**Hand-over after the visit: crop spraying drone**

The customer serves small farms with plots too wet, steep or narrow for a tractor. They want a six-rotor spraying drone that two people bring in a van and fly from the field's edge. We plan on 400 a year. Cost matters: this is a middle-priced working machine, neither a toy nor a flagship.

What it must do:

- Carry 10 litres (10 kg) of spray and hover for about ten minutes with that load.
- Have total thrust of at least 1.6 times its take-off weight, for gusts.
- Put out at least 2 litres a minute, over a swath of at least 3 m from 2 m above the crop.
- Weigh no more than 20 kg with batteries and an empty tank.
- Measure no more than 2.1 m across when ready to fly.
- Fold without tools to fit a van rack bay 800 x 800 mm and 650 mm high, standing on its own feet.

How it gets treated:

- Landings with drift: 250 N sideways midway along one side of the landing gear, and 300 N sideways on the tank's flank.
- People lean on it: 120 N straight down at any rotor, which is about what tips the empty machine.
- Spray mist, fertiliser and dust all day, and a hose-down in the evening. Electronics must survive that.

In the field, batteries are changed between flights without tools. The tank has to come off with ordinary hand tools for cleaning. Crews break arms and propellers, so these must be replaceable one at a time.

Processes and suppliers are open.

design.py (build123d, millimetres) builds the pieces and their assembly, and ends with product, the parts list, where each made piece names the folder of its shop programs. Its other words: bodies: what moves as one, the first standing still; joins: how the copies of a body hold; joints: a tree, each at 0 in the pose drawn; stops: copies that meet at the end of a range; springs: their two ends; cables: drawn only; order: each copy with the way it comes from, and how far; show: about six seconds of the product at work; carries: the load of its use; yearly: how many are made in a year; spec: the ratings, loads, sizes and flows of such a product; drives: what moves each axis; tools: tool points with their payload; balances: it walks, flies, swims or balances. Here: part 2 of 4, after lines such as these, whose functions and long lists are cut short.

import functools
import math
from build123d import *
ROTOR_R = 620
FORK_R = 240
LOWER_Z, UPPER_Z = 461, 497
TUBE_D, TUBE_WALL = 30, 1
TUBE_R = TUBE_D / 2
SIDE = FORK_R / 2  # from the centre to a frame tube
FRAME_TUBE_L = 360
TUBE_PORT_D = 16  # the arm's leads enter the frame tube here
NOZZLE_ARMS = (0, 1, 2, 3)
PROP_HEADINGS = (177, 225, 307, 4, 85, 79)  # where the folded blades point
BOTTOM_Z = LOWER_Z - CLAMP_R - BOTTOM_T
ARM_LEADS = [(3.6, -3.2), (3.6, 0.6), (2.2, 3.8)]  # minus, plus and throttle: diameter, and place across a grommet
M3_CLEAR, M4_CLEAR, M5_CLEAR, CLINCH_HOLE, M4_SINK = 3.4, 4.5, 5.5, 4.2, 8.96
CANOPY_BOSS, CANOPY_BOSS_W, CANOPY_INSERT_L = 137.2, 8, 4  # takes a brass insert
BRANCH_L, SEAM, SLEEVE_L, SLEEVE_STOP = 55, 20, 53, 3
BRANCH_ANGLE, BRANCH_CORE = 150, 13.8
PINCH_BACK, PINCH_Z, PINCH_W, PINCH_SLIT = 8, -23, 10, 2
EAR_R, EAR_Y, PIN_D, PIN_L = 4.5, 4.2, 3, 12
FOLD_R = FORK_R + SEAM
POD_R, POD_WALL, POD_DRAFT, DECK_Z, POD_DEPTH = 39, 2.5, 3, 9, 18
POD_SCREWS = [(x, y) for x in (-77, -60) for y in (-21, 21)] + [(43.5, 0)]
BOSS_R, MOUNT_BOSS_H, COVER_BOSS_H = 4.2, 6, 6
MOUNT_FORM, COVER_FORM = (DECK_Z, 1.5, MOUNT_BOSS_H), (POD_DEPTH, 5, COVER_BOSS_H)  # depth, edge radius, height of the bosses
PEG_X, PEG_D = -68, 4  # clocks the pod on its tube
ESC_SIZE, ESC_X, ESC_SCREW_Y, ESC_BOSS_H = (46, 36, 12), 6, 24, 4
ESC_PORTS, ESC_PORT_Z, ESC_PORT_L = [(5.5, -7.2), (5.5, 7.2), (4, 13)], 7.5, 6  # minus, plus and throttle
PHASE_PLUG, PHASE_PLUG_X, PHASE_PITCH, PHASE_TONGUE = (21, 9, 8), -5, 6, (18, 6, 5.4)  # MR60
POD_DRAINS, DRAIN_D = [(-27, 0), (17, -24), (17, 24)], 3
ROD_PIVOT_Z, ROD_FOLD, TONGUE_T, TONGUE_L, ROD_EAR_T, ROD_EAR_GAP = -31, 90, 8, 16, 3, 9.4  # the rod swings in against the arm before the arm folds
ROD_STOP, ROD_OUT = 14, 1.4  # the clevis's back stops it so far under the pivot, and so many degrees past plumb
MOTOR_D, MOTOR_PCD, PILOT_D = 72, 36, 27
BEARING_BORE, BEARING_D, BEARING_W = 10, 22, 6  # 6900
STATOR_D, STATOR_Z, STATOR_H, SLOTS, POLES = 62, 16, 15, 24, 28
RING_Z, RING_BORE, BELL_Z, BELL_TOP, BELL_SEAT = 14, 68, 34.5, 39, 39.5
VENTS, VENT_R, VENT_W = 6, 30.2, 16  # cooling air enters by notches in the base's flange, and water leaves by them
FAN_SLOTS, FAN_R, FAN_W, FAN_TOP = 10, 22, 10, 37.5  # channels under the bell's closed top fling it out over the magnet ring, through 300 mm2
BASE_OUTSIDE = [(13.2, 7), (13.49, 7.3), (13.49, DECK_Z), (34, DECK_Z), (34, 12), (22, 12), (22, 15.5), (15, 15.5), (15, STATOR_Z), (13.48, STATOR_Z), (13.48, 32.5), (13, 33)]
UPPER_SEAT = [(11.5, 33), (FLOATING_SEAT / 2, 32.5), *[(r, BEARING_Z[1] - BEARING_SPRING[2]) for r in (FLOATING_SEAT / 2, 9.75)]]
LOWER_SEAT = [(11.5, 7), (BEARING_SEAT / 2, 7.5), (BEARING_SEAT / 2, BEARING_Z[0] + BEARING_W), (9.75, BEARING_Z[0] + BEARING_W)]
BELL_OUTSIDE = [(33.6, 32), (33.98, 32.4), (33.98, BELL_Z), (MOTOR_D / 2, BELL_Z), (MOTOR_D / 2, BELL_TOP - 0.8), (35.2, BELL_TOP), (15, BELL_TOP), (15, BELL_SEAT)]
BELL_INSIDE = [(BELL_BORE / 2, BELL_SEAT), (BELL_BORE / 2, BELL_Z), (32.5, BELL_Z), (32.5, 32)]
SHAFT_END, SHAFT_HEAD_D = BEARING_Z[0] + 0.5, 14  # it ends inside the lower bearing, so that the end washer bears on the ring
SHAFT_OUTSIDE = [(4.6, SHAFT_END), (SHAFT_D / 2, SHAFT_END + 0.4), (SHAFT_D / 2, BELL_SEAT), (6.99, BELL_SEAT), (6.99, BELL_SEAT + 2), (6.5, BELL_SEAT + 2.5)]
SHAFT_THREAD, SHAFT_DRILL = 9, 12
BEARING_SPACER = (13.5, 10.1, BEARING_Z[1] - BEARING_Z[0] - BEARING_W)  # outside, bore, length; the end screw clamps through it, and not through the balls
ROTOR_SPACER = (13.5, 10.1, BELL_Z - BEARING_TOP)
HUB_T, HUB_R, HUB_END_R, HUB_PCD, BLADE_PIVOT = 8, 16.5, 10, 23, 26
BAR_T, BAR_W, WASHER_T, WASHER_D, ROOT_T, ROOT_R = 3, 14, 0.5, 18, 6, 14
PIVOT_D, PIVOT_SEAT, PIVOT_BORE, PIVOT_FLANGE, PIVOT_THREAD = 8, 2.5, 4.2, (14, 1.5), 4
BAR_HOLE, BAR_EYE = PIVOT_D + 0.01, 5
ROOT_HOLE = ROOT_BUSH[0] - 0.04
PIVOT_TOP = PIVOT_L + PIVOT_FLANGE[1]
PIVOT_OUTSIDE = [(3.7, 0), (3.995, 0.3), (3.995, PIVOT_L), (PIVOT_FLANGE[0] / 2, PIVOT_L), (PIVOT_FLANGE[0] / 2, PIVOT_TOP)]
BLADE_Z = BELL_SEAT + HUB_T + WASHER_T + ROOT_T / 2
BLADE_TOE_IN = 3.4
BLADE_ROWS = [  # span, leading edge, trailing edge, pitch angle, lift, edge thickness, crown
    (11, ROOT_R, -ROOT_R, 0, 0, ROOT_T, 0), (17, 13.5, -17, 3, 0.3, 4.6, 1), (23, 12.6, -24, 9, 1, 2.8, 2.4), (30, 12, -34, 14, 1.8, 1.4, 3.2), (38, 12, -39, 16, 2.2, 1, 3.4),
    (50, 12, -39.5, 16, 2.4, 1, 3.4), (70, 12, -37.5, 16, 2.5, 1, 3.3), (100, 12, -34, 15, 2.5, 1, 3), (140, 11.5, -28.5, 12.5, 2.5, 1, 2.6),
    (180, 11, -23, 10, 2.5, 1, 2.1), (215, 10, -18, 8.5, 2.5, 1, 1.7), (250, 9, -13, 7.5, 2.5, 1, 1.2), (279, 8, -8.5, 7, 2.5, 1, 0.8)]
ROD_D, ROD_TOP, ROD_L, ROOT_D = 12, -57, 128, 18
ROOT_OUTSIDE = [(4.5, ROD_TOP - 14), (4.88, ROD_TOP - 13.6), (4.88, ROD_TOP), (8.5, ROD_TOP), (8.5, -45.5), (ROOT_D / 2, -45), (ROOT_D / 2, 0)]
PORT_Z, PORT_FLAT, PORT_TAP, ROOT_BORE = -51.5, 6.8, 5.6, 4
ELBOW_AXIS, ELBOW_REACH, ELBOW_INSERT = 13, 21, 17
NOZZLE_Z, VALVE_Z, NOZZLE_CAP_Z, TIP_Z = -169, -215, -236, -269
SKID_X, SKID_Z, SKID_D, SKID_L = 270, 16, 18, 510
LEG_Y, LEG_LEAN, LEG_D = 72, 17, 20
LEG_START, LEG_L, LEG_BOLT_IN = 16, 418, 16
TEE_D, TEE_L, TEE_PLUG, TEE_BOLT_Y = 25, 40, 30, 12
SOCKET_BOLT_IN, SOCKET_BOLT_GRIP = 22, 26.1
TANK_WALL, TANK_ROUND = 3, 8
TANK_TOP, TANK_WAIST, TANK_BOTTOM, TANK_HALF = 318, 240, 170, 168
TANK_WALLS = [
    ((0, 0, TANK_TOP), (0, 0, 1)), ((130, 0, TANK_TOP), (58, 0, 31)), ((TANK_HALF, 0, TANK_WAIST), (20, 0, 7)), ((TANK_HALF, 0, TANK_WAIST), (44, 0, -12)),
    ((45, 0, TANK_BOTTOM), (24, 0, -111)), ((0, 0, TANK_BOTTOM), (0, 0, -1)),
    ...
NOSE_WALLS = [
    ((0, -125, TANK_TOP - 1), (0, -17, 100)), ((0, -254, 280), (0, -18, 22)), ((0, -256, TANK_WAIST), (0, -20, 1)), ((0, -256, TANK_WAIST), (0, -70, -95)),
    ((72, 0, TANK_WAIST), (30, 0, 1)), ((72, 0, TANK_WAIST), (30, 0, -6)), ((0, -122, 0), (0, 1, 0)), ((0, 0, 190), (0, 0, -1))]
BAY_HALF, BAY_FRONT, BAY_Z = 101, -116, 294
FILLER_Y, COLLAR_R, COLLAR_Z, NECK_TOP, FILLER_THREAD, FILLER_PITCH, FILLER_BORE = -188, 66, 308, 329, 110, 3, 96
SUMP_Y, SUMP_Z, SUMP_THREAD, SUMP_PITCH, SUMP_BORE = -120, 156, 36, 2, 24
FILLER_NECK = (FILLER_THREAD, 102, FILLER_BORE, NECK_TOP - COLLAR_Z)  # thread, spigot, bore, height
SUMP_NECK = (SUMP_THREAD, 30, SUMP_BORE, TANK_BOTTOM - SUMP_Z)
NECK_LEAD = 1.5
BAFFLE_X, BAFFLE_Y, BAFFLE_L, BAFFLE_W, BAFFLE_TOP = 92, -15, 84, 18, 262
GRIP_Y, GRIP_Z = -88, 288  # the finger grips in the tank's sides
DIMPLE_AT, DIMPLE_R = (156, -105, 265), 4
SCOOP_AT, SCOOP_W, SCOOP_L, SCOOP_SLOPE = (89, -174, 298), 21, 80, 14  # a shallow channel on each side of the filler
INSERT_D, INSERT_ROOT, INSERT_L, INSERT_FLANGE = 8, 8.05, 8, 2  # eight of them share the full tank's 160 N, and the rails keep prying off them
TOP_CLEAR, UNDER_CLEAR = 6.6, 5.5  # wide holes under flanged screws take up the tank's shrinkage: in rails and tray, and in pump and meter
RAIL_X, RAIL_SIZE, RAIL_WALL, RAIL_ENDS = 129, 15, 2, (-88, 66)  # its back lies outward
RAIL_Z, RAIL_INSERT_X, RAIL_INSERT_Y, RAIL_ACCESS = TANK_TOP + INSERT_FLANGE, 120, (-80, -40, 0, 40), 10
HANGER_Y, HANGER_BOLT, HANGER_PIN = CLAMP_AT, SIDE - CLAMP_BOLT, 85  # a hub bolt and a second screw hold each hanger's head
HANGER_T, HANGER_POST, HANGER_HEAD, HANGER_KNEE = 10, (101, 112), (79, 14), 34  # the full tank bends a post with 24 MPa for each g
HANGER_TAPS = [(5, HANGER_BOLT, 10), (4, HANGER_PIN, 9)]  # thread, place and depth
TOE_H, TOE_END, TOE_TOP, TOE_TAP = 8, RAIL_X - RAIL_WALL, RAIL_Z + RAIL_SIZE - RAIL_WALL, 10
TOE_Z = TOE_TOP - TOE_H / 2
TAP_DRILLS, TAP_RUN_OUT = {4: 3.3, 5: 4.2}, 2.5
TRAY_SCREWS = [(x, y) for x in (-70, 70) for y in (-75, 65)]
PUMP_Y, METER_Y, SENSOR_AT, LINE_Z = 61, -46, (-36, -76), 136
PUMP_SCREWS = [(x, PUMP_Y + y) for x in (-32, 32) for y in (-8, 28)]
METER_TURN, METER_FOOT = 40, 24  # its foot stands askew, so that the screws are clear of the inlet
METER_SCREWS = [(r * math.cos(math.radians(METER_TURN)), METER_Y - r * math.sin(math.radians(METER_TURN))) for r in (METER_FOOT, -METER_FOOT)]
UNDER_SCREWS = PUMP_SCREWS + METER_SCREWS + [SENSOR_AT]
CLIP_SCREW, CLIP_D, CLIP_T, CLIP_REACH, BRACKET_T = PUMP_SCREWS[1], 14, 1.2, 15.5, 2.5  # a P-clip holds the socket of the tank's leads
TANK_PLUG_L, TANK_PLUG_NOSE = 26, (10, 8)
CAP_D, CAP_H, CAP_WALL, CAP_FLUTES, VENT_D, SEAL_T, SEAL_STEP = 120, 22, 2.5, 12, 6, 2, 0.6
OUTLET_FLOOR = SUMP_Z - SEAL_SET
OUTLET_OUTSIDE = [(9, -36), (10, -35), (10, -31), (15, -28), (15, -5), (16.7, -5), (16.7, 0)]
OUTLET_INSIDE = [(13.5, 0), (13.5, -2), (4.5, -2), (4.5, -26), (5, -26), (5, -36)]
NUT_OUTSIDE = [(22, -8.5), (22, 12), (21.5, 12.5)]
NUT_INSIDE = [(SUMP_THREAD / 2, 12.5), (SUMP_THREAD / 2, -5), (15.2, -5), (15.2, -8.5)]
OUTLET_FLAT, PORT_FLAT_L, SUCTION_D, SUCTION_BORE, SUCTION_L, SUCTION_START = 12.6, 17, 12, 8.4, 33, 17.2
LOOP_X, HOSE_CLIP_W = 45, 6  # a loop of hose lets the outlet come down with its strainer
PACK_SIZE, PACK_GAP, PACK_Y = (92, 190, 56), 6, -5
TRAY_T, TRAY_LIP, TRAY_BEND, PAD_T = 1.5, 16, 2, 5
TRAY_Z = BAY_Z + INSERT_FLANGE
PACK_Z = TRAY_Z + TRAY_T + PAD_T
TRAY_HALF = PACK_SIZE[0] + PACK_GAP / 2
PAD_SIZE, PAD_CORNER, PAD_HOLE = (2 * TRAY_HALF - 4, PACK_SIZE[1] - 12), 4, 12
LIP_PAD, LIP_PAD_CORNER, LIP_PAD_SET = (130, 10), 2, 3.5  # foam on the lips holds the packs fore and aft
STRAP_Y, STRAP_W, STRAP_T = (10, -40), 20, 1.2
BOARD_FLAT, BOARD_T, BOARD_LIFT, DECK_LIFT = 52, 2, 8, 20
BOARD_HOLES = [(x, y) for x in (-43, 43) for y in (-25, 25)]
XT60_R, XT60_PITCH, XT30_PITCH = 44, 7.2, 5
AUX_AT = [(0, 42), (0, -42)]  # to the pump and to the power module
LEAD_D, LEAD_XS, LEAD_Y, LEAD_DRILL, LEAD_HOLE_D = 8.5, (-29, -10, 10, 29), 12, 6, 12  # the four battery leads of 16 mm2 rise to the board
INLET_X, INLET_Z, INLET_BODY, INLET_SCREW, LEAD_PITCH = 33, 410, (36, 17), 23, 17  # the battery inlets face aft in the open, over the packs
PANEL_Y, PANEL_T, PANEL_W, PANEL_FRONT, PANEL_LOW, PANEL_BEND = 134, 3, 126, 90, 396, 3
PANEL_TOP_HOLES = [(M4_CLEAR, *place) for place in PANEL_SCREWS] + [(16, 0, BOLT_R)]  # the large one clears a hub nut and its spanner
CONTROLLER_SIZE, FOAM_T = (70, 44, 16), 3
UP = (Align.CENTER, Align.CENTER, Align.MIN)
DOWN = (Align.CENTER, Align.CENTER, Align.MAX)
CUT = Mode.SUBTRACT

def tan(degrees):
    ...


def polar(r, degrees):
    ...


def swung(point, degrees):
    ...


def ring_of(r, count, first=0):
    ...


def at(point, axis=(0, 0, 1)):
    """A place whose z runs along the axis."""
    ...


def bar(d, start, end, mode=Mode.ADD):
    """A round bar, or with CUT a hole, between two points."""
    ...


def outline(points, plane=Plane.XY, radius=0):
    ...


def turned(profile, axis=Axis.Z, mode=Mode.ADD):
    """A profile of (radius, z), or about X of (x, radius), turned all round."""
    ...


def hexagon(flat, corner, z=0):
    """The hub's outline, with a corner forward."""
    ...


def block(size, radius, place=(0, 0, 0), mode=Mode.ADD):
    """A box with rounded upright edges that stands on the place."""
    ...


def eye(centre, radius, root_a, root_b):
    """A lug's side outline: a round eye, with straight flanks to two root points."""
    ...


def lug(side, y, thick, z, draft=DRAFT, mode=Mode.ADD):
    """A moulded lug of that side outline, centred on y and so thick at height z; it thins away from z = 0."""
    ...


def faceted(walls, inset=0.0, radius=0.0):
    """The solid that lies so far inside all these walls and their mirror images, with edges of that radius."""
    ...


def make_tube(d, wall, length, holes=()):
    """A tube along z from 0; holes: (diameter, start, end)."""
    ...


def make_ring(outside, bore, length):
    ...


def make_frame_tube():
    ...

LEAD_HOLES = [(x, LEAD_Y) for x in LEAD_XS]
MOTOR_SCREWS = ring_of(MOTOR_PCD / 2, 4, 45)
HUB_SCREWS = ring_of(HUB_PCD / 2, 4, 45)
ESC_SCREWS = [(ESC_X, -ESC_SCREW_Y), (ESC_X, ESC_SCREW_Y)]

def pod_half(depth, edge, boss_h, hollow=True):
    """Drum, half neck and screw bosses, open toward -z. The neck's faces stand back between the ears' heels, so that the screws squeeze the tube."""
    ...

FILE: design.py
def make_pod_cover(finished=True):
    """The clamp's lower half, and the speed controller's heat sink. A clevis with a closed back carries a drop rod."""
    floor, ear_y, tip = POD_WALL - POD_DEPTH, (ROD_EAR_GAP + ROD_EAR_T) / 2, ROD_PIVOT_Z - ROD_STOP
    back = ROOT_D / 2 + ROD_STOP * tan(ROD_OUT)
    with BuildPart() as cover:
        add(pod_half(*COVER_FORM), rotation=(180, 0, 0))
        with Locations((PEG_X, 0, -TUBE_R - 1)):
            Cone(PEG_D / 2, PEG_D / 2 - 0.2, 3, align=UP)
        with Locations(*[(x, y, floor) for x, y in ESC_SCREWS]):
            Cone(3.7, 3.4, ESC_BOSS_H, align=UP)
        for y in (-ear_y, ear_y):
            cheek = outline([(0, floor - 1), (back + 4, floor - 1), (back + 3.4, tip), (6, tip), (0, ROD_PIVOT_Z - 7.9)], Plane.XZ)
            lug(eye((0, ROD_PIVOT_Z), 8, (-13, floor - 1), (12, floor - 1)) + cheek, y, ROD_EAR_T, ROD_PIVOT_Z, 1)
        lug(outline([(back - 0.5, floor - 1), (back + 4, floor - 1), (back + 3.4, tip), (back, tip)], Plane.XZ), 0, ROD_EAR_GAP + ROD_EAR_T, ROD_PIVOT_Z, 1)
        for y, half in ((13.5, 27), (19, 23), (29, 12)):
            for s in (-1, 1):
                block((2 * half, 2, 3.5), 0.9, (0, s * y, -POD_DEPTH - 2.5))  # cooling fins
        if finished:
            for x, y in POD_SCREWS:
                bar(M3_CLEAR, (x, y, 0), (x, y, -COVER_BOSS_H), CUT)
            for x, y in ESC_SCREWS:
                bar(3, (x, y, 0), (x, y, -POD_DEPTH - 3), CUT)
            for x, y in POD_DRAINS:
                bar(DRAIN_D, (x, y, floor), (x, y, -POD_DEPTH), CUT)
            bar(M4_CLEAR, (0, -10, ROD_PIVOT_Z), (0, 10, ROD_PIVOT_Z), CUT)
    return cover.part


# ---------------------------------------------------------------- Motor


def spokes(count, start, width, z0, z1):
    """Slots that run out to the rim from round ends on that radius."""
    with BuildSketch(Plane.XY.offset(z0), mode=Mode.PRIVATE) as slots:
        with PolarLocations(start + 15, count):
            SlotCenterToCenter(30, width)
    extrude(slots.sketch, z1 - z0, mode=CUT)


def make_motor_base():
    with BuildPart() as base:
        turned(BASE_OUTSIDE + UPPER_SEAT + LOWER_SEAT[::-1])
        for x, y in MOTOR_SCREWS:
            bar(3, (x, y, 0), (x, y, STATOR_Z), CUT)
        spokes(VENTS, VENT_R, VENT_W, 0, STATOR_Z)
    return base.part


def make_motor_bell():
    """The magnet ring is bonded to its rim; four screws round the shaft pass the torque on to the propeller hub."""
    with BuildPart() as bell:
        turned(BELL_OUTSIDE + BELL_INSIDE)
        spokes(FAN_SLOTS, FAN_R, FAN_W, 0, FAN_TOP)
        for x, y in HUB_SCREWS:
            bar(3, (x, y, BELL_Z), (x, y, BELL_SEAT), CUT)
    return bell.part


def make_motor_shaft():
    with BuildPart() as shaft:
        turned([(2, SHAFT_END), *SHAFT_OUTSIDE, (0, SHAFT_OUTSIDE[-1][1]), (0, SHAFT_END + SHAFT_DRILL + 1), (1.65, SHAFT_END + SHAFT_DRILL), (1.65, SHAFT_END + SHAFT_THREAD), (2, SHAFT_END + SHAFT_THREAD)])
    return shaft.part


def make_bearing_spacer():
    return make_ring(*BEARING_SPACER)


def make_rotor_spacer():
    return make_ring(*ROTOR_SPACER)


def make_stator_core():
    with BuildPart() as core:
        with BuildSketch(Plane.XY.offset(STATOR_Z)):
            Circle(STATOR_D / 2)
            Circle(STATOR_D / 2 - 1.2, mode=CUT)
            with PolarLocations(STATOR_D / 2, SLOTS, 180 / SLOTS):
                Rectangle(4, 1.8, mode=CUT)
            Circle(22.5)
            with PolarLocations(26, SLOTS):
                Rectangle(8.4, 2.6)
            Circle(PILOT_D / 2, mode=CUT)
        extrude(amount=STATOR_H)
    return core.part


def make_stator_winding():
    with BuildPart() as winding:
        with Locations((0, 0, STATOR_Z - 2)):
            with PolarLocations(26.2, SLOTS):
                Box(6.6, 5.4, STATOR_H + 4, align=UP)
        with Locations((0, 0, STATOR_Z)):
            with PolarLocations(26.2, SLOTS):
                Box(8, 2.6, STATOR_H, align=UP, mode=CUT)
        turned([(24, STATOR_Z - 3), (30.5, STATOR_Z - 3), (30.5, STATOR_Z - 1), (24, STATOR_Z - 1)])  # the coils' links
    return winding.part


def make_magnet_ring():
    with BuildPart() as ring:
        turned([(RING_BORE / 2, RING_Z), (MOTOR_D / 2, RING_Z), (MOTOR_D / 2, BELL_Z), (RING_BORE / 2, BELL_Z)])
        with Locations((0, 0, STATOR_Z)):
            with PolarLocations(STATOR_D / 2 + 2, POLES):
                Box(3, 5.6, STATOR_H, align=UP)
    return ring.part


def make_bearing_inner():
    return make_ring(13.8, BEARING_BORE, BEARING_W)


def make_bearing_outer():
    return make_ring(BEARING_D, 13.9, BEARING_W)


def make_speed_controller():
    """Its leads unplug, so that an arm slides off them; their bullet plugs pass the grommets."""
    with BuildPart() as controller:
        block(ESC_SIZE, 4)
        block((9, 2 * ESC_SCREW_Y + 8, 2), 3, (0, 0, ESC_BOSS_H))
        for y in (-ESC_SCREW_Y, ESC_SCREW_Y):
            bar(M3_CLEAR, (0, y, 0), (0, y, 10), CUT)
        for d, y in ESC_PORTS:
            bar(d, (-ESC_SIZE[0] / 2, y, ESC_PORT_Z), (ESC_PORT_L - ESC_SIZE[0] / 2, y, ESC_PORT_Z), CUT)
        x, (_, length, height) = PHASE_PLUG_X - ESC_X, PHASE_PLUG
        block(PHASE_PLUG, 1, (x, -length / 2, ESC_SIZE[2]))
        add(Pos(x, 0, ESC_SIZE[2] + height / 2) * phase_tongue(), mode=CUT)
    return controller.part


def phase_tongue():
    """One bevelled edge keys it."""
    with BuildPart() as tongue:
        Box(*PHASE_TONGUE, align=(Align.CENTER, Align.MAX, Align.CENTER))
        chamfer(tongue.edges().filter_by(Axis.Y).group_by(Axis.Z)[-1].sort_by(Axis.X)[-1], 2)
    return tongue.part


def make_phase_plug():
    with BuildPart() as plug:
        block(PHASE_PLUG, 1, (0, PHASE_PLUG[1] / 2, -PHASE_PLUG[2] / 2))
        add(phase_tongue())
    return plug.part


# ---------------------------------------------------------------- Propeller

BLADE_PIVOTS = [(0, BLADE_PIVOT), (0, -BLADE_PIVOT)]


def make_propeller_hub():
    lean = math.degrees(math.asin((HUB_R - HUB_END_R) / BLADE_PIVOT))
    (x0, y0), (x1, y1) = polar(HUB_R, lean), polar(HUB_END_R, lean)
    with BuildPart() as hub:
        with BuildSketch():
            Circle(HUB_R)
            with Locations(*BLADE_PIVOTS):
                Circle(HUB_END_R)
            for s in (1, -1):
                add(outline([(x0, s * y0), (x1, s * (BLADE_PIVOT + y1)), (-x1, s * (BLADE_PIVOT + y1)), (-x0, s * y0)][::s]))
            for d, places in ((SHAFT_HEAD_D + 0.05, [(0, 0)]), (M3_CLEAR, HUB_SCREWS), (PIVOT_THREAD, BLADE_PIVOTS)):
                with Locations(*places):
                    Circle(d / 2, mode=CUT)
        extrude(amount=HUB_T)
        with Locations(*[(x, y, HUB_T) for x, y in BLADE_PIVOTS]):
            Cylinder(PIVOT_D / 2, PIVOT_SEAT, align=DOWN, mode=CUT)
    return hub.part


def make_propeller_bar():
    with BuildPart() as strap:
        with BuildSketch():
            SlotCenterToCenter(2 * BLADE_PIVOT + 2, BAR_W, rotation=90)
            Circle(BAR_EYE / 2, mode=CUT)
            with Locations(*BLADE_PIVOTS):
                Circle(BAR_HOLE / 2, mode=CUT)
        extrude(amount=BAR_T)
    return strap.part


def make_blade_pivot():
    """A flanged sleeve, which its screw clamps on the floor of the hub's seat."""
    with BuildPart() as pivot:
        turned([(PIVOT_BORE / 2, 0), *PIVOT_OUTSIDE, (PIVOT_BORE / 2, PIVOT_TOP)])
    return pivot.part


def blade_section(span, lead, trail, pitch, lift, edge, crown):
    """An aerofoil across x, with blunt edges; the leading edge is toward +y."""
    skins = []
    for share, s in ((0.8, 1), (0.2, -1)):
        points = []
        for u, full in ((0, 0), (0.06, 0.5), (0.16, 0.85), (0.32, 1), (0.55, 0.85), (0.8, 0.45), (1, 0)):
            y = lead + (trail - lead) * u
            points.append(Vector(span, y, lift + y * tan(pitch) + s * (edge / 2 + share * crown * full)))
        skins.append(points)
    upper, lower = skins
    knots = [0, 0.06, 0.16, 0.32, 0.55, 0.8, 1]
    return Wire([Edge.make_spline(upper, parameters=knots), Edge.make_line(upper[-1], lower[-1]), Edge.make_spline(lower[::-1], parameters=[1 - u for u in knots[::-1]]), Edge.make_line(lower[0], upper[0])])


@functools.cache
def make_blade_ccw(finished=True):
    with BuildPart() as blade:
        add(Solid.make_loft([blade_section(*row) for row in BLADE_ROWS]))
        with BuildSketch():
            Circle(ROOT_R)
            split(bisect_by=Plane.YZ, keep=Keep.BOTTOM)
            Rectangle(BLADE_ROWS[0][0], 2 * ROOT_R, align=(Align.MIN, Align.CENTER))
            Circle(ROOT_HOLE / 2 - (0 if finished else 0.2), mode=CUT)
        extrude(amount=ROOT_T / 2, both=True)
    return blade.part


def make_blade_cw(finished=True):
    return mirror(make_blade_ccw(finished), about=Plane.XZ)


# ---------------------------------------------------------------- Drop rod and nozzle


def make_rod_root():
    """Its tongue swings between the pod's ears; liquid enters at the side and runs down inside the rod."""
    end = ROOT_OUTSIDE[0][1]
    with BuildPart() as root:
        turned([(0, PORT_Z + 4.2), (ROOT_BORE / 2, PORT_Z + 3), (ROOT_BORE / 2, end), *ROOT_OUTSIDE, (0, 0)])
        Sphere(ROOT_D / 2, arc_size1=0, align=UP)
        for s in (-1, 1):
            with Locations((0, s * (TONGUE_T / 2 + 5), 0)):
                Box(30, 10, 2 * TONGUE_L, mode=CUT)
        with Locations((0, PORT_FLAT + 5, PORT_Z)):
            Box(30, 10, 10, mode=CUT)
        bar(4.1, (0, -10, 0), (0, 10, 0), CUT)
        bar(5, (0, PORT_FLAT - PORT_TAP, PORT_Z), (0, 10, PORT_Z), CUT)
        bar(4.2, (0, PORT_FLAT - PORT_TAP - 1.4, PORT_Z), (0, 10, PORT_Z), CUT)
    return root.part


def make_drop_rod():
    return make_tube(ROD_D, TUBE_WALL, ROD_L)


def make_nozzle_body():
    """With a socket for the 12 mm rod, and a diaphragm drip stop at its side."""
    end, socket = ROD_TOP - ROD_L, ROD_D / 2 + 0.05
    with BuildPart() as body:
        turned([(socket, NOZZLE_Z), (9, NOZZLE_Z), (9, NOZZLE_Z - 24), (7.5, NOZZLE_Z - 26), (7.5, NOZZLE_CAP_Z + 6), (9, NOZZLE_CAP_Z + 5), (9, NOZZLE_CAP_Z - 12), (3, NOZZLE_CAP_Z - 12), (3, end), (socket, end)])
        for d, x0, x1 in ((17, 4, 15), (27, 15, 27), (14, 27, 40)):
            bar(d, (x0, 0, VALVE_Z), (x1, 0, VALVE_Z))
    return body.part


def make_nozzle_cap():
    with BuildPart() as cap:
        turned([(9, 0), (12, 0), (13, -2), (13, -15), (8, -24), (5, -24), (5, -14), (9, -14)])
        with Locations((0, 0, -9)):
            with PolarLocations(13.5, 2):
                Box(5, 4, 13)
    return cap.part


def make_nozzle_tip():
    length = NOZZLE_CAP_Z - TIP_Z
    with BuildPart() as tip:
        turned([(2, -12), (7.5, -12), (7.5, -14), (5, -14), (5, 6 - length), (3, -length), (0.5, -length), (0.5, 3 - length), (2, 5 - length)])
        extrude(outline([(-0.9, -length), (0.9, -length), (0, 2 - length)], Plane.XZ), 6, both=True, mode=CUT)
    return tip.part


def make_rod_elbow():
    """Push-in elbow, M5 to 6 mm tube."""
    with BuildPart() as elbow:
        extrude(outline(ring_of(4.6, 6)), 4)
        bar(5, (0, 0, -4), (0, 0, 0))
        bar(10, (0, 0, 4), (0, 0, ELBOW_AXIS))
        bar(12.8, (-6.4, 0, ELBOW_AXIS), (ELBOW_REACH - 2.5, 0, ELBOW_AXIS))
        bar(10.5, (0, 0, ELBOW_AXIS), (ELBOW_REACH, 0, ELBOW_AXIS))
        bar(2.5, (0, 0, -4), (0, 0, ELBOW_AXIS), CUT)
        bar(4, (-1.5, 0, ELBOW_AXIS), (ELBOW_REACH, 0, ELBOW_AXIS), CUT)
        bar(6, (ELBOW_REACH - ELBOW_INSERT, 0, ELBOW_AXIS), (ELBOW_REACH, 0, ELBOW_AXIS), CUT)
    return elbow.part


# ---------------------------------------------------------------- Tank

RAIL_SCREWS = [(s * RAIL_INSERT_X, y) for s in (-1, 1) for y in RAIL_INSERT_Y]
TANK_INSERTS = [((x, y, TANK_TOP), 1) for x, y in RAIL_SCREWS] + [((x, y, BAY_Z), 1) for x, y in TRAY_SCREWS] + [((x, y, TANK_BOTTOM), -1) for x, y in UNDER_SCREWS]


def tank_hollows(wall):
    """Battery bay, baffles, grips, dimples and scoops, each grown by the wall."""
    bay = [(-BAY_HALF, 200), (-BAY_HALF, BAY_FRONT + 14), (22 - BAY_HALF, BAY_FRONT), (BAY_HALF - 22, BAY_FRONT), (BAY_HALF, BAY_FRONT + 14), (BAY_HALF, 200)]
    walls = [((0, 0, BAY_Z), (0, 0, -1)), ((0, 0, 360), (0, 0, 1)), ((*bay[-1], BAY_Z), (20, 0, -1)), ((*bay[-1], 0), (0, 1, 0)), ((*bay[3], BAY_Z), (0, -20, -1)), ((*bay[3], BAY_Z), (14, -22, -1.3))]
    hollows = [faceted(walls, -wall, 2 + wall)]
    for s in (-1, 1):
        with BuildPart() as baffle:
            with BuildSketch(Plane.XY.offset(TANK_BOTTOM - 5)):
                with Locations((s * BAFFLE_X, BAFFLE_Y)):
                    SlotOverall(BAFFLE_L + 2 * wall, BAFFLE_W + 2 * wall)
            extrude(amount=BAFFLE_TOP - TANK_BOTTOM + 5 + wall, taper=1.5)
            fillet(baffle.edges().group_by(Axis.Z)[-1], 4 + wall)
        with BuildPart() as grip:
            with BuildSketch(Plane.XY.offset(GRIP_Z - 14 - wall)):
                with Locations((s * 156, GRIP_Y)):
                    RectangleRounded(26 + 2 * wall, 22 + 2 * wall, 6 + wall)
            extrude(amount=60, taper=-2)
            fillet(grip.edges().group_by(Axis.Z)[0], 3 + wall)
        with BuildPart() as scoop:
            with BuildSketch():
                RectangleRounded(SCOOP_W + 1.5 * wall, SCOOP_L + 1.5 * wall, 4 + wall)
            extrude(amount=20, taper=-SCOOP_SLOPE - 2)
            fillet(scoop.edges().group_by(Axis.Z)[0], 2 + wall)
        channel = Pos(s * SCOOP_AT[0], *SCOOP_AT[1:]) * Rot(SCOOP_SLOPE, 0, 0) * Pos(0, 0, -wall) * scoop.part
        hollows += [baffle.part, grip.part, channel, Pos(s * DIMPLE_AT[0], *DIMPLE_AT[1:]) * pocket(DIMPLE_R, 30, wall, 3)]
    return hollows


def pocket(r, depth, wall, flare=0):
    """A round pocket in the tank with its floor on z = 0, grown by the wall."""
    with BuildPart() as room:
        turned([(0, -wall), (r + wall, -wall), (r + wall + depth * tan(flare), depth), (0, depth)])
        if wall:
            fillet(room.edges().group_by(Axis.Z)[0], wall)
    return room.part


@functools.cache
def tank_body(wall=0.0):
    """The tank's outside; with a wall, the room inside."""
    hollows = tank_hollows(wall)
    with BuildPart() as body:
        for walls in (TANK_WALLS, NOSE_WALLS):
            add(faceted(walls, wall, TANK_ROUND - wall))
        add(Pos(0, FILLER_Y, COLLAR_Z) * pocket(COLLAR_R - 4, 30, wall, 5), mode=CUT)  # room for the cap's skirt
        with BuildPart(mode=Mode.PRIVATE) as filler:
            turned([(0, 262), (COLLAR_R - 10 - wall, 262), (COLLAR_R - wall, 284), (COLLAR_R - 1 - wall, COLLAR_Z - 4 - wall / 2), (COLLAR_R - 5 - wall / 2, COLLAR_Z - wall), (0, COLLAR_Z - wall)])
        add(Pos(0, FILLER_Y) * filler.part)
        add(hollows, mode=CUT)
        for (x, y, z), way in TANK_INSERTS:
            add(at((x, y, z - way * INSERT_L), (0, 0, way)) * pocket(INSERT_D / 2, INSERT_L + 1, wall), mode=CUT)
    return body.part


TANK_OPENINGS = [(FILLER_NECK[1], (0, FILLER_Y, COLLAR_Z), (0, FILLER_Y, COLLAR_Z - 40)), (SUMP_NECK[1], (0, SUMP_Y, TANK_BOTTOM), (0, SUMP_Y, TANK_BOTTOM + 15))]


def make_tank():
    with BuildPart() as tank:
        add(tank_body())
        add(tank_body(TANK_WALL), mode=CUT)
        for opening in TANK_OPENINGS:
            bar(*opening, CUT)
    return tank.part


def make_neck(thread, spigot, bore, height):
    """Spin-welded into an opening of the tank, with its shoulder on z = 0."""
    with BuildPart() as neck:
        turned([(bore / 2, -TANK_WALL), (spigot / 2, -TANK_WALL), (spigot / 2, 0), (thread / 2, 0), (thread / 2, height - NECK_LEAD), (thread / 2 - NECK_LEAD, height), (bore / 2, height)])
    return neck.part


def make_filler_neck():
    return make_neck(*FILLER_NECK)


def make_sump_neck():
    return make_neck(*SUMP_NECK)


def make_tank_insert(thread):
    """Flanged, closed-end brass insert, pressed hot into its pocket."""
    with BuildPart() as insert:
        turned([(0, -INSERT_L), (INSERT_ROOT / 2, -INSERT_L), (INSERT_ROOT / 2, 0), (6, 0), (6, INSERT_FLANGE), (thread / 2, INSERT_FLANGE), (thread / 2, 1 - INSERT_L), (0, 1 - INSERT_L)])
    return insert.part


def make_filler_cap(finished=True):
    """Its top lies on z = 0. Grip ribs stand round the skirt; a vent sits in the middle."""
    bore, rim, skirt = (FILLER_THREAD - FILLER_PITCH) / 2 - 0.3, CAP_D / 2, CAP_D / 2 - 2.8
    with BuildPart() as cap:
        turned([(0, 0), (rim - 2.5, 0), (rim, -1.8), (rim, -CAP_WALL), (skirt, -CAP_WALL), (skirt - 0.25, -CAP_H), (bore + 0.2, -CAP_H), (bore, -CAP_WALL), (0, -CAP_WALL)])
        with BuildPart(mode=Mode.PRIVATE) as rib:
            loft([outline([(skirt - 1.4, -w), (r - 0.4, 3 - w), (r, 0), (r - 0.4, w - 3), (skirt - 1.4, w)], Plane.XY.offset(z)) for z, r, w in ((-CAP_WALL, rim - 0.7, 9), (-CAP_H, rim - 1, 8.4))], ruled=True)
        with PolarLocations(0, CAP_FLUTES):
            add(rib.part)
        turned([(9.5, 0), (10, 1.5), (12, 1.5), (12.5, 0)])
        for angle in (0, 120, 240):
            with Locations(Rot(0, 0, angle - 5) * Pos(30, 0, 0)):
                Box(36, 1.6, 0.8, align=UP)
        if finished:
            bar(FILLER_THREAD, (0, 0, -CAP_H), (0, 0, -CAP_WALL - SEAL_STEP), CUT)
            bar(VENT_D, (0, 0, -CAP_WALL), (0, 0, 0), CUT)
    return cap.part


def make_cap_vent():
    with BuildPart() as vent:
        turned([(1.5, 1.5), (7, 1.5), (8, 0), (3, 0), (3, -CAP_WALL), (4.5, -CAP_WALL), (2.4, -CAP_WALL - 6), (1.5, -CAP_WALL - 6)])
    return vent.part


def make_cap_seal():
    """A little over the cap's bore, so that it stays in the cap."""
    return make_ring(FILLER_THREAD - FILLER_PITCH, FILLER_BORE, SEAL_T)


def make_outlet_seal():
    return make_ring(SUMP_THREAD - 3, SUMP_BORE, SEAL_T)


def make_outlet_nut():
    """Draws the outlet on its seal, whichever way the port faces."""
    with BuildPart() as nut:
        turned(NUT_OUTSIDE + NUT_INSIDE)
    return nut.part


def make_outlet():
    """Holds the strainer. The pump draws from its side; the plug below drains the tank."""
    port_z = LINE_Z - OUTLET_FLOOR
    with BuildPart() as outlet:
        turned(OUTLET_OUTSIDE + OUTLET_INSIDE)
        with Locations((0, OUTLET_FLAT + 5, port_z)):
            Box(30, 10, PORT_FLAT_L, mode=CUT)
        bar(10, (0, 0, port_z), (0, OUTLET_FLAT, port_z), CUT)
    return outlet.part


def make_strainer():
    with BuildPart() as strainer:
        turned([(5, -2), (13.4, -2), (13.4, 0), (8, 0), (7, 26), (0, 26), (0, 25.4), (6.4, 25.4), (7, 1), (5, 0)])
        with Locations(*[(0, 0, z) for z in (6, 13, 20)]):
            for angle in (0, 60, 120):
                Box(20, 3, 5, rotation=(0, 0, angle), mode=CUT)
    return strainer.part


def make_drain_plug():
    with BuildPart() as plug:
        turned([(0, 8), (5, 8), (5, 0), (9, 0), (9, -6), (5, -22), (0, -23)])
    return plug.part


def make_hose_barb():
    """M10 x 1, for a hose of 8 mm bore."""
    with BuildPart() as barb:
        extrude(outline(ring_of(8.08, 6)), 5)
        turned([(3, -8), (5, -8), (5, 0), (4, 5), (4, 11), *[p for z in (11, 15, 19, 23) for p in ((4.5, z), (4, z + 4))], (3, 27)])
        bar(6, (0, 0, 0), (0, 0, 5), CUT)
    return barb.part


def make_hose_clip():
    """A spring band, with the two ears that pliers open it by."""
    with BuildPart() as clip:
        with PolarLocations(SUCTION_D / 2 + 3, 2, -20, 40, endpoint=True):
            Box(5.6, 0.7, HOSE_CLIP_W, align=UP)
        add(make_ring(SUCTION_D + 1.4, SUCTION_D, HOSE_CLIP_W))
    return clip.part


def make_suction_hose():
    return make_ring(SUCTION_D, SUCTION_BORE, SUCTION_L)


def make_suction_loop():
    with BuildPart() as hose:
        with BuildLine() as path:
            Line((OUTLET_FLAT + 5.2, SUMP_Y), (LOOP_X, SUMP_Y))
            TangentArc((LOOP_X, SUMP_Y), (LOOP_X, METER_Y), tangent=(1, 0))
            Line((LOOP_X, METER_Y), (SUCTION_START, METER_Y))
        with BuildSketch(Plane(origin=(SUCTION_START, METER_Y, 0), z_dir=(1, 0, 0))):
            Circle(SUCTION_D / 2)
            Circle(SUCTION_BORE / 2, mode=CUT)
        sweep(path=path.wire())
    return hose.part


HANGER_HOLES = [(d, Vector(x, BOTTOM_Z, HANGER_T / 2), Vector(0, -1, 0), depth) for d, x, depth in HANGER_TAPS] + [(4, Vector(TOE_END, TOE_Z, HANGER_T / 2), Vector(-1, 0, 0), TOE_TAP)]


def make_hanger():
    """A post with a gusseted head under the bottom plate, and a toe that carries the tank's rail. It lies flat, with y upward."""
    (inner, outer), (head, depth), sole = HANGER_POST, HANGER_HEAD, TOE_TOP - TOE_H
    with BuildPart() as hanger:
        with BuildSketch() as side:
            Polygon((head, BOTTOM_Z), (head, BOTTOM_Z - depth), (inner, BOTTOM_Z - HANGER_KNEE), (inner, sole), (TOE_END, sole), (TOE_END, TOE_TOP), (outer, TOE_TOP), (outer, BOTTOM_Z), align=None)
            fillet(side.vertices().filter_by(lambda v: v.X < outer - 1 and v.Y < BOTTOM_Z - 1), 6)
            fillet(side.vertices().filter_by(lambda v: abs(v.X - outer) < 1 and v.Y < BOTTOM_Z - 1), 2)
        extrude(amount=HANGER_T)
        for d, mouth, inward, tapped in HANGER_HOLES:
            bar(d, mouth, mouth + inward * tapped, CUT)
            bar(TAP_DRILLS[d], mouth, mouth + inward * (tapped + TAP_RUN_OUT), CUT)
    return hanger.part


def rail_holes(hand):
    """(diameter, start, end): for the inserts' screws, over them for the driver, and in the back for the screws into the toes."""
    reach, half = RAIL_X - RAIL_INSERT_X, RAIL_SIZE / 2
    upright = [(d, (-hand * half, reach, y), (hand * end, reach, y)) for d, end in ((RAIL_ACCESS, 0), (TOP_CLEAR, half + 3)) for y in RAIL_INSERT_Y]
    return upright + [(M4_CLEAR, *[(hand * (RAIL_Z + half - TOE_Z), depth, y) for depth in (0, 5)]) for y in (-HANGER_Y, HANGER_Y)]


def tank_rail(hand):
    """A channel along z, open toward +y."""
    with BuildPart() as rail:
        with BuildSketch(Plane.XY.offset(RAIL_ENDS[0])):
            Rectangle(RAIL_SIZE, RAIL_SIZE, align=(Align.CENTER, Align.MIN))
            with Locations((0, RAIL_WALL)):
                Rectangle(RAIL_SIZE - 2 * RAIL_WALL, RAIL_SIZE, align=(Align.CENTER, Align.MIN), mode=CUT)
        extrude(amount=RAIL_ENDS[1] - RAIL_ENDS[0])
        for hole in rail_holes(hand):
            bar(*hole, CUT)
    return rail.part


def make_tank_rail_left():
    return tank_rail(-1)


def make_tank_rail_right():
    return tank_rail(1)


TRAY_SLOTS = [(x, y) for x in (-44, -22, 22, 44) for y in (-45, 45)]
TRAY_HOLES = [(x, y - PACK_Y) for x, y in TRAY_SCREWS]
TRAY_END = PACK_SIZE[1] / 2 + LIP_PAD_SET  # the lips' inner faces
TRAY_LIP_W = 140


def make_battery_tray():
    t, flat = TRAY_T, TRAY_END - TRAY_BEND
    with BuildPart() as tray:
        with BuildSketch(Plane.YZ):
            with BuildLine():
                FilletPolyline(*[(s * (TRAY_END + t / 2), z) for s, z in ((-1, TRAY_LIP), (-1, t / 2), (1, t / 2), (1, TRAY_LIP))], radius=TRAY_BEND + t / 2)
            trace(line_width=t)
        extrude(amount=TRAY_LIP_W / 2, both=True)
        block((2 * TRAY_HALF, 2 * flat - 6, t), 5)
        with BuildSketch():
            with Locations(*TRAY_SLOTS):
                SlotOverall(70, 12, rotation=90)
            with Locations(*TRAY_HOLES):
                Circle(TOP_CLEAR / 2)
        extrude(amount=t, mode=CUT)
    return tray.part


def make_battery_pad():
    with BuildPart() as pad:
        with BuildSketch():
            RectangleRounded(*PAD_SIZE, PAD_CORNER)
            with Locations(*TRAY_HOLES):
                Circle(PAD_HOLE / 2, mode=CUT)
        extrude(amount=PAD_T)
    return pad.part


def make_lip_pad():
    with BuildPart() as pad:
        block((*LIP_PAD, PAD_T), LIP_PAD_CORNER)
    return pad.part


def make_battery_divider():
    with BuildPart() as divider:
        block((PACK_SIZE[2], PACK_SIZE[1], PACK_GAP), PAD_CORNER)
    return divider.part


def make_battery():
    with BuildPart() as pack:
        Box(*PACK_SIZE, align=UP)
        fillet(pack.edges().filter_by(Axis.Y), 3)
    return pack.part


def make_battery_strap():
    height = PACK_Z + PACK_SIZE[2] - TRAY_Z
    with BuildPart() as strap:
        with BuildSketch(Plane.XZ):
            with Locations((0, height / 2)):
                RectangleRounded(2 * (TRAY_HALF + STRAP_T), height + 2 * STRAP_T, STRAP_T + 0.1)
                RectangleRounded(2 * TRAY_HALF, height, 0.1, mode=CUT)
        extrude(amount=STRAP_W / 2, both=True)
    return strap.part


# ---------------------------------------------------------------- Bought units of the spray system

UNDER_Z = TANK_BOTTOM - INSERT_FLANGE
PUMP_AXIS = LINE_Z - UNDER_Z - 4
PUMP_PORT_X = 36

def make_pump_body():
    """Hangs under z = 0: bracket, diaphragm head with its ports, eccentric housing and wound stator."""
    line = LINE_Z - UNDER_Z
    with BuildPart() as pump:
        block((76, 72, BRACKET_T), 6, (0, 0, -BRACKET_T))
        block((52, 30, 25 - PUMP_AXIS), 6, (0, -35, PUMP_AXIS - 27))
        bar(48, (0, -20, PUMP_AXIS), (0, 12, PUMP_AXIS))
        block((24, 28, -22 - PUMP_AXIS), 2, (0, -4, PUMP_AXIS + 20))
        bar(38, (0, 12, PUMP_AXIS), (0, 32, PUMP_AXIS))
        bar(9, (0, -66, line), (0, -50, line))
        bar(13, (20, -38, line), (PUMP_PORT_X + 4, -38, line))
        bar(14, (PUMP_PORT_X, -44, line), (PUMP_PORT_X, -16, line))
        for hole in ((6, (0, -66, line), (0, -38, line)), (6, (0, -38, line), (PUMP_PORT_X, -38, line)), (8, (PUMP_PORT_X, -40, line), (PUMP_PORT_X, -16, line)), (6.1, (0, -10, PUMP_AXIS), (0, 32, PUMP_AXIS))):
            bar(*hole, CUT)
        for x, y in PUMP_SCREWS:
            bar(UNDER_CLEAR, (x, y - PUMP_Y, -3), (x, y - PUMP_Y, 0), CUT)
    return pump.part


def make_pump_rotor():
    with BuildPart() as rotor:
        turned([(0, -22), (3, -22), (3, 21), (19.6, 21), (19.6, 1), (23, 1), (23, 22), (21, 24), (0, 24)])
        with Locations((0, 0, 21)):
            with PolarLocations(12, 5):
                Cylinder(3.5, 3, align=UP, mode=CUT)
    return rotor.part


def make_flow_meter():
    line = LINE_Z - UNDER_Z
    with BuildPart() as meter:
        with BuildSketch():
            RectangleRounded(60, 14, 5, rotation=-METER_TURN)
        extrude(amount=-BRACKET_T)
        bar(34, (0, 0, line - 8), (0, 0, -1))
        for end in ((31, 0, line), (0, 27, line)):  # in at the side, out at the rear
            bar(9, (0, 0, line), end)
        for start, end in (((-4, 0, line), (31, 0, line)), ((0, -4, line), (0, 27, line))):
            bar(6, start, end, CUT)
        bar(12, (0, 0, line - 4), (0, 0, line + 4), CUT)
        for x, y in METER_SCREWS:
            bar(UNDER_CLEAR, (x, y - METER_Y, -3), (x, y - METER_Y, 0), CUT)
    return meter.part


def make_level_sensor():
    """Capacitive; it reads through the tank's floor."""
    with BuildPart() as sensor:
        block((14, 24, BRACKET_T), 4, (0, -4, -BRACKET_T))
        block((18, 22, 9 + INSERT_FLANGE), 4, (0, -20, -9))
        bar(M4_CLEAR, (0, 0, -3), (0, 0, 0), CUT)
    return sensor.part


def make_hose_tee():
    """Push-in tee for 8 mm tube, with a fixing ear; the branch points to +y."""
    with BuildPart() as tee:
        bar(15, (-21, 0, 0), (21, 0, 0))
        bar(15, (0, 0, 0), (0, 21, 0))
        block((10, 12, 4), 3, (0, -9, 3.5))
        bar(8, (-21, 0, 0), (21, 0, 0), CUT)
        bar(8, (0, 0, 0), (0, 21, 0), CUT)
        bar(M3_CLEAR, (0, -10, -8), (0, -10, 8), CUT)
        bar(7, (0, -10, -8), (0, -10, 3.5), CUT)
    return tee.part


# ---------------------------------------------------------------- Electrics


def make_distribution_board():
    with BuildPart() as board:
        with BuildSketch():
            add(hexagon(BOARD_FLAT, 8))
            with Locations(*BOARD_HOLES):
                Circle(1.6, mode=CUT)
            with Locations(*LEAD_HOLES):
                Circle(LEAD_DRILL / 2, mode=CUT)
            with Locations(*[swung((XT60_R, s * XT60_PITCH / 2), 60 * k) for k in range(6) for s in (-1, 1)]):
                Circle(1.35, mode=CUT)
            with Locations(*[(x + s * XT30_PITCH / 2, y) for x, y in AUX_AT for s in (-1, 1)]):
                Circle(0.9, mode=CUT)
        extrude(amount=BOARD_T)
    return board.part


def make_arm_socket():
    """XT60PW-F, lying on the board with its mouth toward +x."""
    with BuildPart() as socket:
        block((9.6, 15.6, 8.2), 0.8, (2.9, 0, 0))
        block((8.6, 13.2, 6), 0.8, (11, 0, 1.1))
    return socket.part


def make_arm_plug():
    with BuildPart() as plug:
        block((16, 15.6, 8.2), 0.8, (15.8, 0, 0))
        block((8.6, 13.2, 6), 0.8, (11, 0, 1.1), CUT)
    return plug.part


def make_aux_socket():
    """XT30UPB-F, upright."""
    with BuildPart() as socket:
        block((10.2, 5.2, 4), 1)
        block((8.6, 3.8, 9), 1)
    return socket.part


def make_aux_plug():
    with BuildPart() as plug:
        block((10.2, 5.2, 8), 1, (0, 0, 4))
        block((8.6, 3.8, 9), 1, mode=CUT)
    return plug.part


def make_arm_fuse():
    with BuildPart() as fuse:
        block((10, 6, 4.5), 0.5)
        for x in (-4.8, 4.8):
            block((2.4, 7, 5), 0.5, (x, 0, 0))
    return fuse.part


def make_pack_diode():
    """A transistor that is switched as a diode."""
    with BuildPart() as diode:
        block((10, 11.6, 2.3), 0.4)
    return diode.part


def make_diode_driver():
    with BuildPart() as driver:
        block((3, 5, 1.1), 0.3)
    return driver.part


INLET_SCREWS = [x + s * INLET_SCREW for x in (-INLET_X, INLET_X) for s in (-1, 1)]


def panel_holes():
    """The inlets' cut-outs and screw holes, about their middle."""
    with BuildSketch(mode=Mode.PRIVATE) as holes:
        with Locations((-INLET_X, 0), (INLET_X, 0)):
            RectangleRounded(INLET_BODY[0] + 0.4, INLET_BODY[1] + 0.4, 4)
        with Locations(*[(x, 0) for x in INLET_SCREWS]):
            Circle(M3_CLEAR / 2)
    return holes.sketch


def make_inlet_panel():
    """An angle under the bottom plate's rear edge."""
    top, back = BOTTOM_Z - PANEL_T / 2, PANEL_Y - PANEL_T / 2
    with BuildPart() as panel:
        with BuildSketch(Plane.YZ):
            with BuildLine():
                FilletPolyline((PANEL_FRONT, top), (back, top), (back, PANEL_LOW), radius=PANEL_BEND + PANEL_T / 2)
            trace(line_width=PANEL_T)
        extrude(amount=PANEL_W / 2, both=True)
        extrude(Pos(0, back, INLET_Z) * (Plane.XZ * panel_holes()), PANEL_T, both=True, mode=CUT)
        for d, x, y in PANEL_TOP_HOLES:
            bar(d, (x, y, BOTTOM_Z), (x, y, BOTTOM_Z - PANEL_T), CUT)
    return panel.part


def inlet_mouth():
    """The plug's nose; one bevelled edge keys it."""
    with BuildPart() as nose:
        with Locations((0, 0, 3)):
            Box(INLET_BODY[0] - 5, INLET_BODY[1] - 5, 14, align=DOWN)
        chamfer(nose.edges().filter_by(Axis.Z).group_by(Axis.Y)[-1].sort_by(Axis.X)[-1], 4)
    return nose.part


def make_battery_inlet():
    """QS10 for a panel, whose face is z = 0."""
    with BuildPart() as inlet:
        block((*INLET_BODY, 22), 4, (0, 0, -22))
        block((2 * INLET_SCREW + 9, INLET_BODY[1] + 3, 3), 4)
        add(inlet_mouth(), mode=CUT)
        for x in (-INLET_SCREW, INLET_SCREW):
            bar(M3_CLEAR, (x, 0, 0), (x, 0, 3), CUT)
    return inlet.part


def make_battery_plug():
    with BuildPart() as plug:
        add(inlet_mouth())
        block((*INLET_BODY, 34), 4, (0, 0, 3))
        for z in (22, 28, 34):
            block((INLET_BODY[0] + 1.6, INLET_BODY[1] + 1.6, 2), 4.8, (0, 0, z))  # grip ribs
    return plug.part


def make_tank_socket():
    """In the leads of pump, flow meter and level sensor, with its mouth on z = 0."""
    with BuildPart() as socket:
        Cylinder(CLIP_D / 2, TANK_PLUG_L, align=DOWN)
        Cylinder(TANK_PLUG_NOSE[0] / 2, TANK_PLUG_NOSE[1], align=DOWN, mode=CUT)
    return socket.part


def make_tank_plug():
    with BuildPart() as plug:
        Cylinder(CLIP_D / 2, TANK_PLUG_L, align=UP)
        Cylinder(CLIP_D / 2 + 1.5, 10, align=UP)  # the coupling ring
        Cylinder(TANK_PLUG_NOSE[0] / 2, TANK_PLUG_NOSE[1], align=DOWN)
    return plug.part


def make_module(size):
    """A cased module, with its row of sockets in the side toward -x."""
    with BuildPart() as module:
        block(size, 3)
        chamfer(module.edges().group_by(Axis.Z)[-1], 1)
        with Locations((-size[0] / 2, 0, size[2] / 2)):
            Box(4, size[1] - 10, 4, mode=CUT)
    return module.part


def make_flight_controller():
    with BuildPart() as controller:
        block(CONTROLLER_SIZE, 4)
        chamfer(controller.edges().group_by(Axis.Z)[-1], 1)
        for x, y, w, d in ((1, 0, 4, 34), (-1, 0, 4, 34), (0, 1, 56, 4), (0, -1, 56, 4)):  # keyed sockets on all four sides
            with Locations((x * CONTROLLER_SIZE[0] / 2, y * CONTROLLER_SIZE[1] / 2, CONTROLLER_SIZE[2] / 2)):
                Box(w, d, 5, mode=CUT)
    return controller.part


def make_controller_pad():
    with BuildPart() as pad:
        block((CONTROLLER_SIZE[0] - 6, CONTROLLER_SIZE[1] - 6, FOAM_T), 3)
    return pad.part


# ---------------------------------------------------------------- Standard parts


def make_screw(d, length, head, height, key, button=False):
    with BuildPart() as screw:
        crown = [(head / 2, 0.15 * height), (0.42 * head, 0.55 * height), (0.24 * head, height)] if button else [(head / 2, 0.9 * height), (0.45 * head, height)]
        turned([(0, -length), (0.38 * d, -length), (d / 2, 0.12 * d - length), (d / 2, 0), (head / 2, 0), *crown, (0, height)])
        extrude(outline(ring_of(key / math.sqrt(3), 6), Plane.XY.offset(height)), 0.55 * height, dir=(0, 0, -1), mode=CUT)
    return screw.part


def make_cap_screw(d, length):
    return make_screw(d, length, *{3: (5.5, 3, 2.5), 4: (7, 4, 3), 5: (8.5, 5, 4)}[d])


def make_button_screw(d, length):
    return make_screw(d, length, *{3: (5.7, 1.65, 2), 4: (7.6, 2.2, 2.5), 5: (9.5, 2.75, 3)}[d], button=True)


def make_sunk_screw(length):
    """ISO 10642, M4."""
    with BuildPart() as screw:
        turned([(0, -length), (1.5, -length), (2, 0.5 - length), (2, 2 - M4_SINK / 2), (M4_SINK / 2, 0), (0, 0)])
        extrude(outline(ring_of(2.5 / math.sqrt(3), 6)), 1.5, dir=(0, 0, -1), mode=CUT)
    return screw.part


def make_flanged_screw(d, length):
    """ISO 7380-2."""
    *head, flange, thick = {3: (5.2, 1.65, 2, 6.9, 0.7), 4: (7.2, 2.2, 2.5, 9.4, 0.8)}[d]
    with BuildPart() as screw:
        add(make_screw(d, length, *head, button=True))
        Cylinder(flange / 2, thick, align=UP)
    return screw.part


def make_flanged_nut(d):
    collar, thick = {3: (8, 0.5), 4: (10, 0.7)}[d]
    with BuildPart() as nut:
        add(make_ring(collar, d, thick))
        add(Pos(0, 0, thick) * make_lock_nut(d))
    return nut.part


def make_p_clip():
    """The leads run along y, under z = 0; the screw lies toward +x."""
    r = CLIP_D / 2 + CLIP_T
    with BuildPart() as clip:
        bar(2 * r, (0, -5, -r), (0, 5, -r))
        block((CLIP_REACH + 5, 10, 2 * CLIP_T), 0.5, ((CLIP_REACH + 5) / 2, 0, -2 * CLIP_T))
        bar(CLIP_D, (0, -5, -r), (0, 5, -r), CUT)
        bar(4.4, (CLIP_REACH, 0, 0), (CLIP_REACH, 0, -3), CUT)
    return clip.part


def make_lock_nut(d):
    flats, hexagon_h, height = {3: (5.5, 2.4, 4), 4: (7, 3.2, 5), 5: (8, 4.7, 6.2)}[d]
    with BuildPart() as nut:
        extrude(outline(ring_of(flats / math.sqrt(3), 6)), hexagon_h)
        with Locations((0, 0, hexagon_h)):
            Cone(0.47 * flats, 0.4 * flats, height - hexagon_h, align=UP)
        Cylinder(d / 2, height, align=UP, mode=CUT)
    return nut.part


def make_clinch_nut():
    with BuildPart() as nut:
        turned([(1.5, -0.9), (CLINCH_HOLE / 2, -0.9), (CLINCH_HOLE / 2, 0), (3.15, 0), (3.15, 1.5), (1.5, 1.5)])
    return nut.part


def make_canopy_insert():
    with BuildPart() as insert:
        turned([(1.5, 0), (2, 0), (2, -CANOPY_INSERT_L), (1.5, -CANOPY_INSERT_L)])
    return insert.part


def make_spring_pin():
    """ISO 8752, as it sits in its hole; the slot lies toward +x."""
    with BuildPart() as pin:
        Cylinder(PIN_D / 2, PIN_L, align=UP)
        chamfer(pin.edges().filter_by(GeomType.CIRCLE), 0.3)
        Cylinder(PIN_D / 2 - 0.6, PIN_L, align=UP, mode=CUT)
        Box(PIN_D, 0.36, PIN_L, align=(Align.MIN, Align.CENTER, Align.MIN), mode=CUT)
    return pin.part


def make_e_clip():
    with BuildPart() as clip:
        add(make_ring(9, 4, 0.7))
        Box(6, 3.3, 2, align=(Align.MIN, Align.CENTER, Align.CENTER), mode=CUT)
    return clip.part


def make_blind_rivet():
    """3.2 x 8, as set."""
    with BuildPart() as rivet:
        turned([(0.9, 1.3), (2, 1.1), (3.35, 0.45), (3.35, 0), (1.6, 0), (1.6, -4.2), (2.3, -4.6), (2, -6.2), (0.9, -6.2)])
    return rivet.part


def make_standoff(length, stud=0):
    with BuildPart() as standoff:
        Cylinder(3.245, length, align=UP)
        chamfer(standoff.edges().filter_by(GeomType.CIRCLE), 0.44)
        extrude(outline(ring_of(5.5 / math.sqrt(3), 6, 30)), length, mode=Mode.INTERSECT)
        bar(3, (0, 0, length), (0, 0, length - 6 if stud else 0), CUT)
        if stud:
            bar(3, (0, 0, 0), (0, 0, -stud))
    return standoff.part


def pierced_skin(bore, leads):
    """A closed grommet's skin, which grips each lead; leads: (diameter, y)."""
    with BuildPart() as skin:
        Cylinder(bore / 2 + 0.5, 0.8)
        for d, y in leads:
            bar(d, (0, y, -1), (0, y, 1), CUT)
    return skin.part


def make_grommet(hole, bore, panel, lip=2, flange=1.5, leads=()):
    with BuildPart() as grommet:
        with Locations((0, 0, flange / 2), (0, 0, -panel - flange / 2)):
            Cylinder(hole / 2 + lip, flange)
        fillet(grommet.edges(), 0.4 * flange)
        Cylinder(hole / 2, panel, align=DOWN)
        bar(bore, (0, 0, 2), (0, 0, -panel - 2), CUT)
        fillet(grommet.edges().filter_by(GeomType.CIRCLE).filter_by(lambda e: abs(e.radius - bore / 2) < 0.01), 0.4)
        if leads:
            add(Pos(0, 0, -panel / 2) * pierced_skin(bore, leads))
    return grommet.part


def make_tube_grommet():
    """The 16 x 12 grommet as it bends to the frame tube, whose axis is z."""
    with BuildPart() as grommet:
        bar(TUBE_PORT_D + 4, (-20, 0, 0), (0, 0, 0))
        add(Pos(0, 0, -20) * make_tube(TUBE_D + 3, TUBE_WALL + 3, 40), mode=Mode.INTERSECT)
        add(Pos(0, 0, -FRAME_TUBE_L / 2) * make_frame_tube(), mode=CUT)
        bar(12, (-20, 0, 0), (0, 0, 0), CUT)
        add(Plane(origin=(TUBE_WALL - TUBE_R, 0, 0), x_dir=(0, -1, 0), z_dir=(1, 0, 0)) * pierced_skin(12, ARM_LEADS))
    return grommet.part


def make_skid_plug():
    bore = SKID_D / 2 - TUBE_WALL
    with BuildPart() as plug:
        turned([(0, 7), (11, 7), (15, 4), (15.5, 0), (bore, 0), *[p for z in (-3, -7, -11) for p in ((bore, z), (bore + 0.3, z), (bore, z - 3))], (7, -16), (5, -16), (5, 2), (0, 2)])
    return plug.part


# ---------------------------------------------------------------- Places

ARMS = [Rot(0, 0, 60 * k) * Pos(0, 0, UPPER_Z if k % 2 else LOWER_Z) for k in range(6)]
SIDES = [arm * Rot(0, 0, 60) * Pos(SIDE, 0, 0) for arm in ARMS]  # tube k runs from fork k to fork k + 2
FORKS = [arm * Pos(FORK_R, 0, 0) for arm in ARMS]
FOLDS = [arm * Pos(FOLD_R, 0, 0) for arm in ARMS]
PODS = [arm * Pos(ROTOR_R, 0, 0) for arm in ARMS]
PROPS = [pod * Rot(0, 0, heading - 60 * k) for k, (pod, heading) in enumerate(zip(PODS, PROP_HEADINGS))]
BLADES = [prop * Pos(x, y, BLADE_Z) * Rot(0, 0, -math.copysign(BLADE_TOE_IN, y)) for prop in PROPS for x, y in BLADE_PIVOTS]
RODS = [PODS[k] * Pos(0, 0, ROD_PIVOT_Z) for k in NOZZLE_ARMS]
PINCHES = [fork * Rot(0, 0, angle) * Pos(BRANCH_L - PINCH_BACK, 0, PINCH_Z) * Rot(0, 0, 180 * (angle < 0)) for fork in FORKS for angle in (BRANCH_ANGLE, -BRANCH_ANGLE)] + [fold * Pos(SLEEVE_L - PINCH_BACK, 0, PINCH_Z) for fold in FOLDS]
SKIDS = [Rot(0, 0, angle) * Pos(SKID_X, 0, SKID_Z) for angle in (0, 180)]
FEET = [skid * Pos(0, y, 0) * Rot(0, -LEG_LEAN, 0) for skid in SKIDS for y in (-LEG_Y, LEG_Y)]
SKID_BOLTS = [skid * Pos(0, s * (LEG_Y - TEE_BOLT_Y), 0) for skid in SKIDS for s in (-1, 1)]
LEG_BOLTS = [foot * Pos(0, 0, LEG_START + LEG_BOLT_IN) for foot in FEET]
SOCKET_BOLTS = [foot * Pos(0, 0, LEG_START + LEG_L - SOCKET_BOLT_IN) for foot in FEET]
THIRDS = [Rot(0, 0, angle) for angle in (0, 120, 240)]
INLETS = [Pos(x, PANEL_Y, INLET_Z) * Rot(-90, 0, 180 * (x > 0)) for x in (-INLET_X, INLET_X)]  # the right one is turned over: plus lies outboard, and on the same side of the key in both
TANK_PLUG = Pos(CLIP_SCREW[0] - CLIP_REACH, CLIP_SCREW[1] + TANK_PLUG_L / 2, UNDER_Z - BRACKET_T - CLIP_T - CLIP_D / 2) * Rot(-90, 0, 0)
RAILS = [Plane(origin=(s * RAIL_X, 0, RAIL_Z + RAIL_SIZE / 2), x_dir=(0, 0, -s), z_dir=(0, 1, 0)).location for s in (-1, 1)]
HOSE_CLIPS = [Plane(origin=(x, y, LINE_Z), x_dir=(0, 0, -1), z_dir=(bool(x), not x, 0)).location for x, y in ((26, SUMP_Y), (21, METER_Y), (0, METER_Y + 19), (0, PUMP_Y - 64.5))]
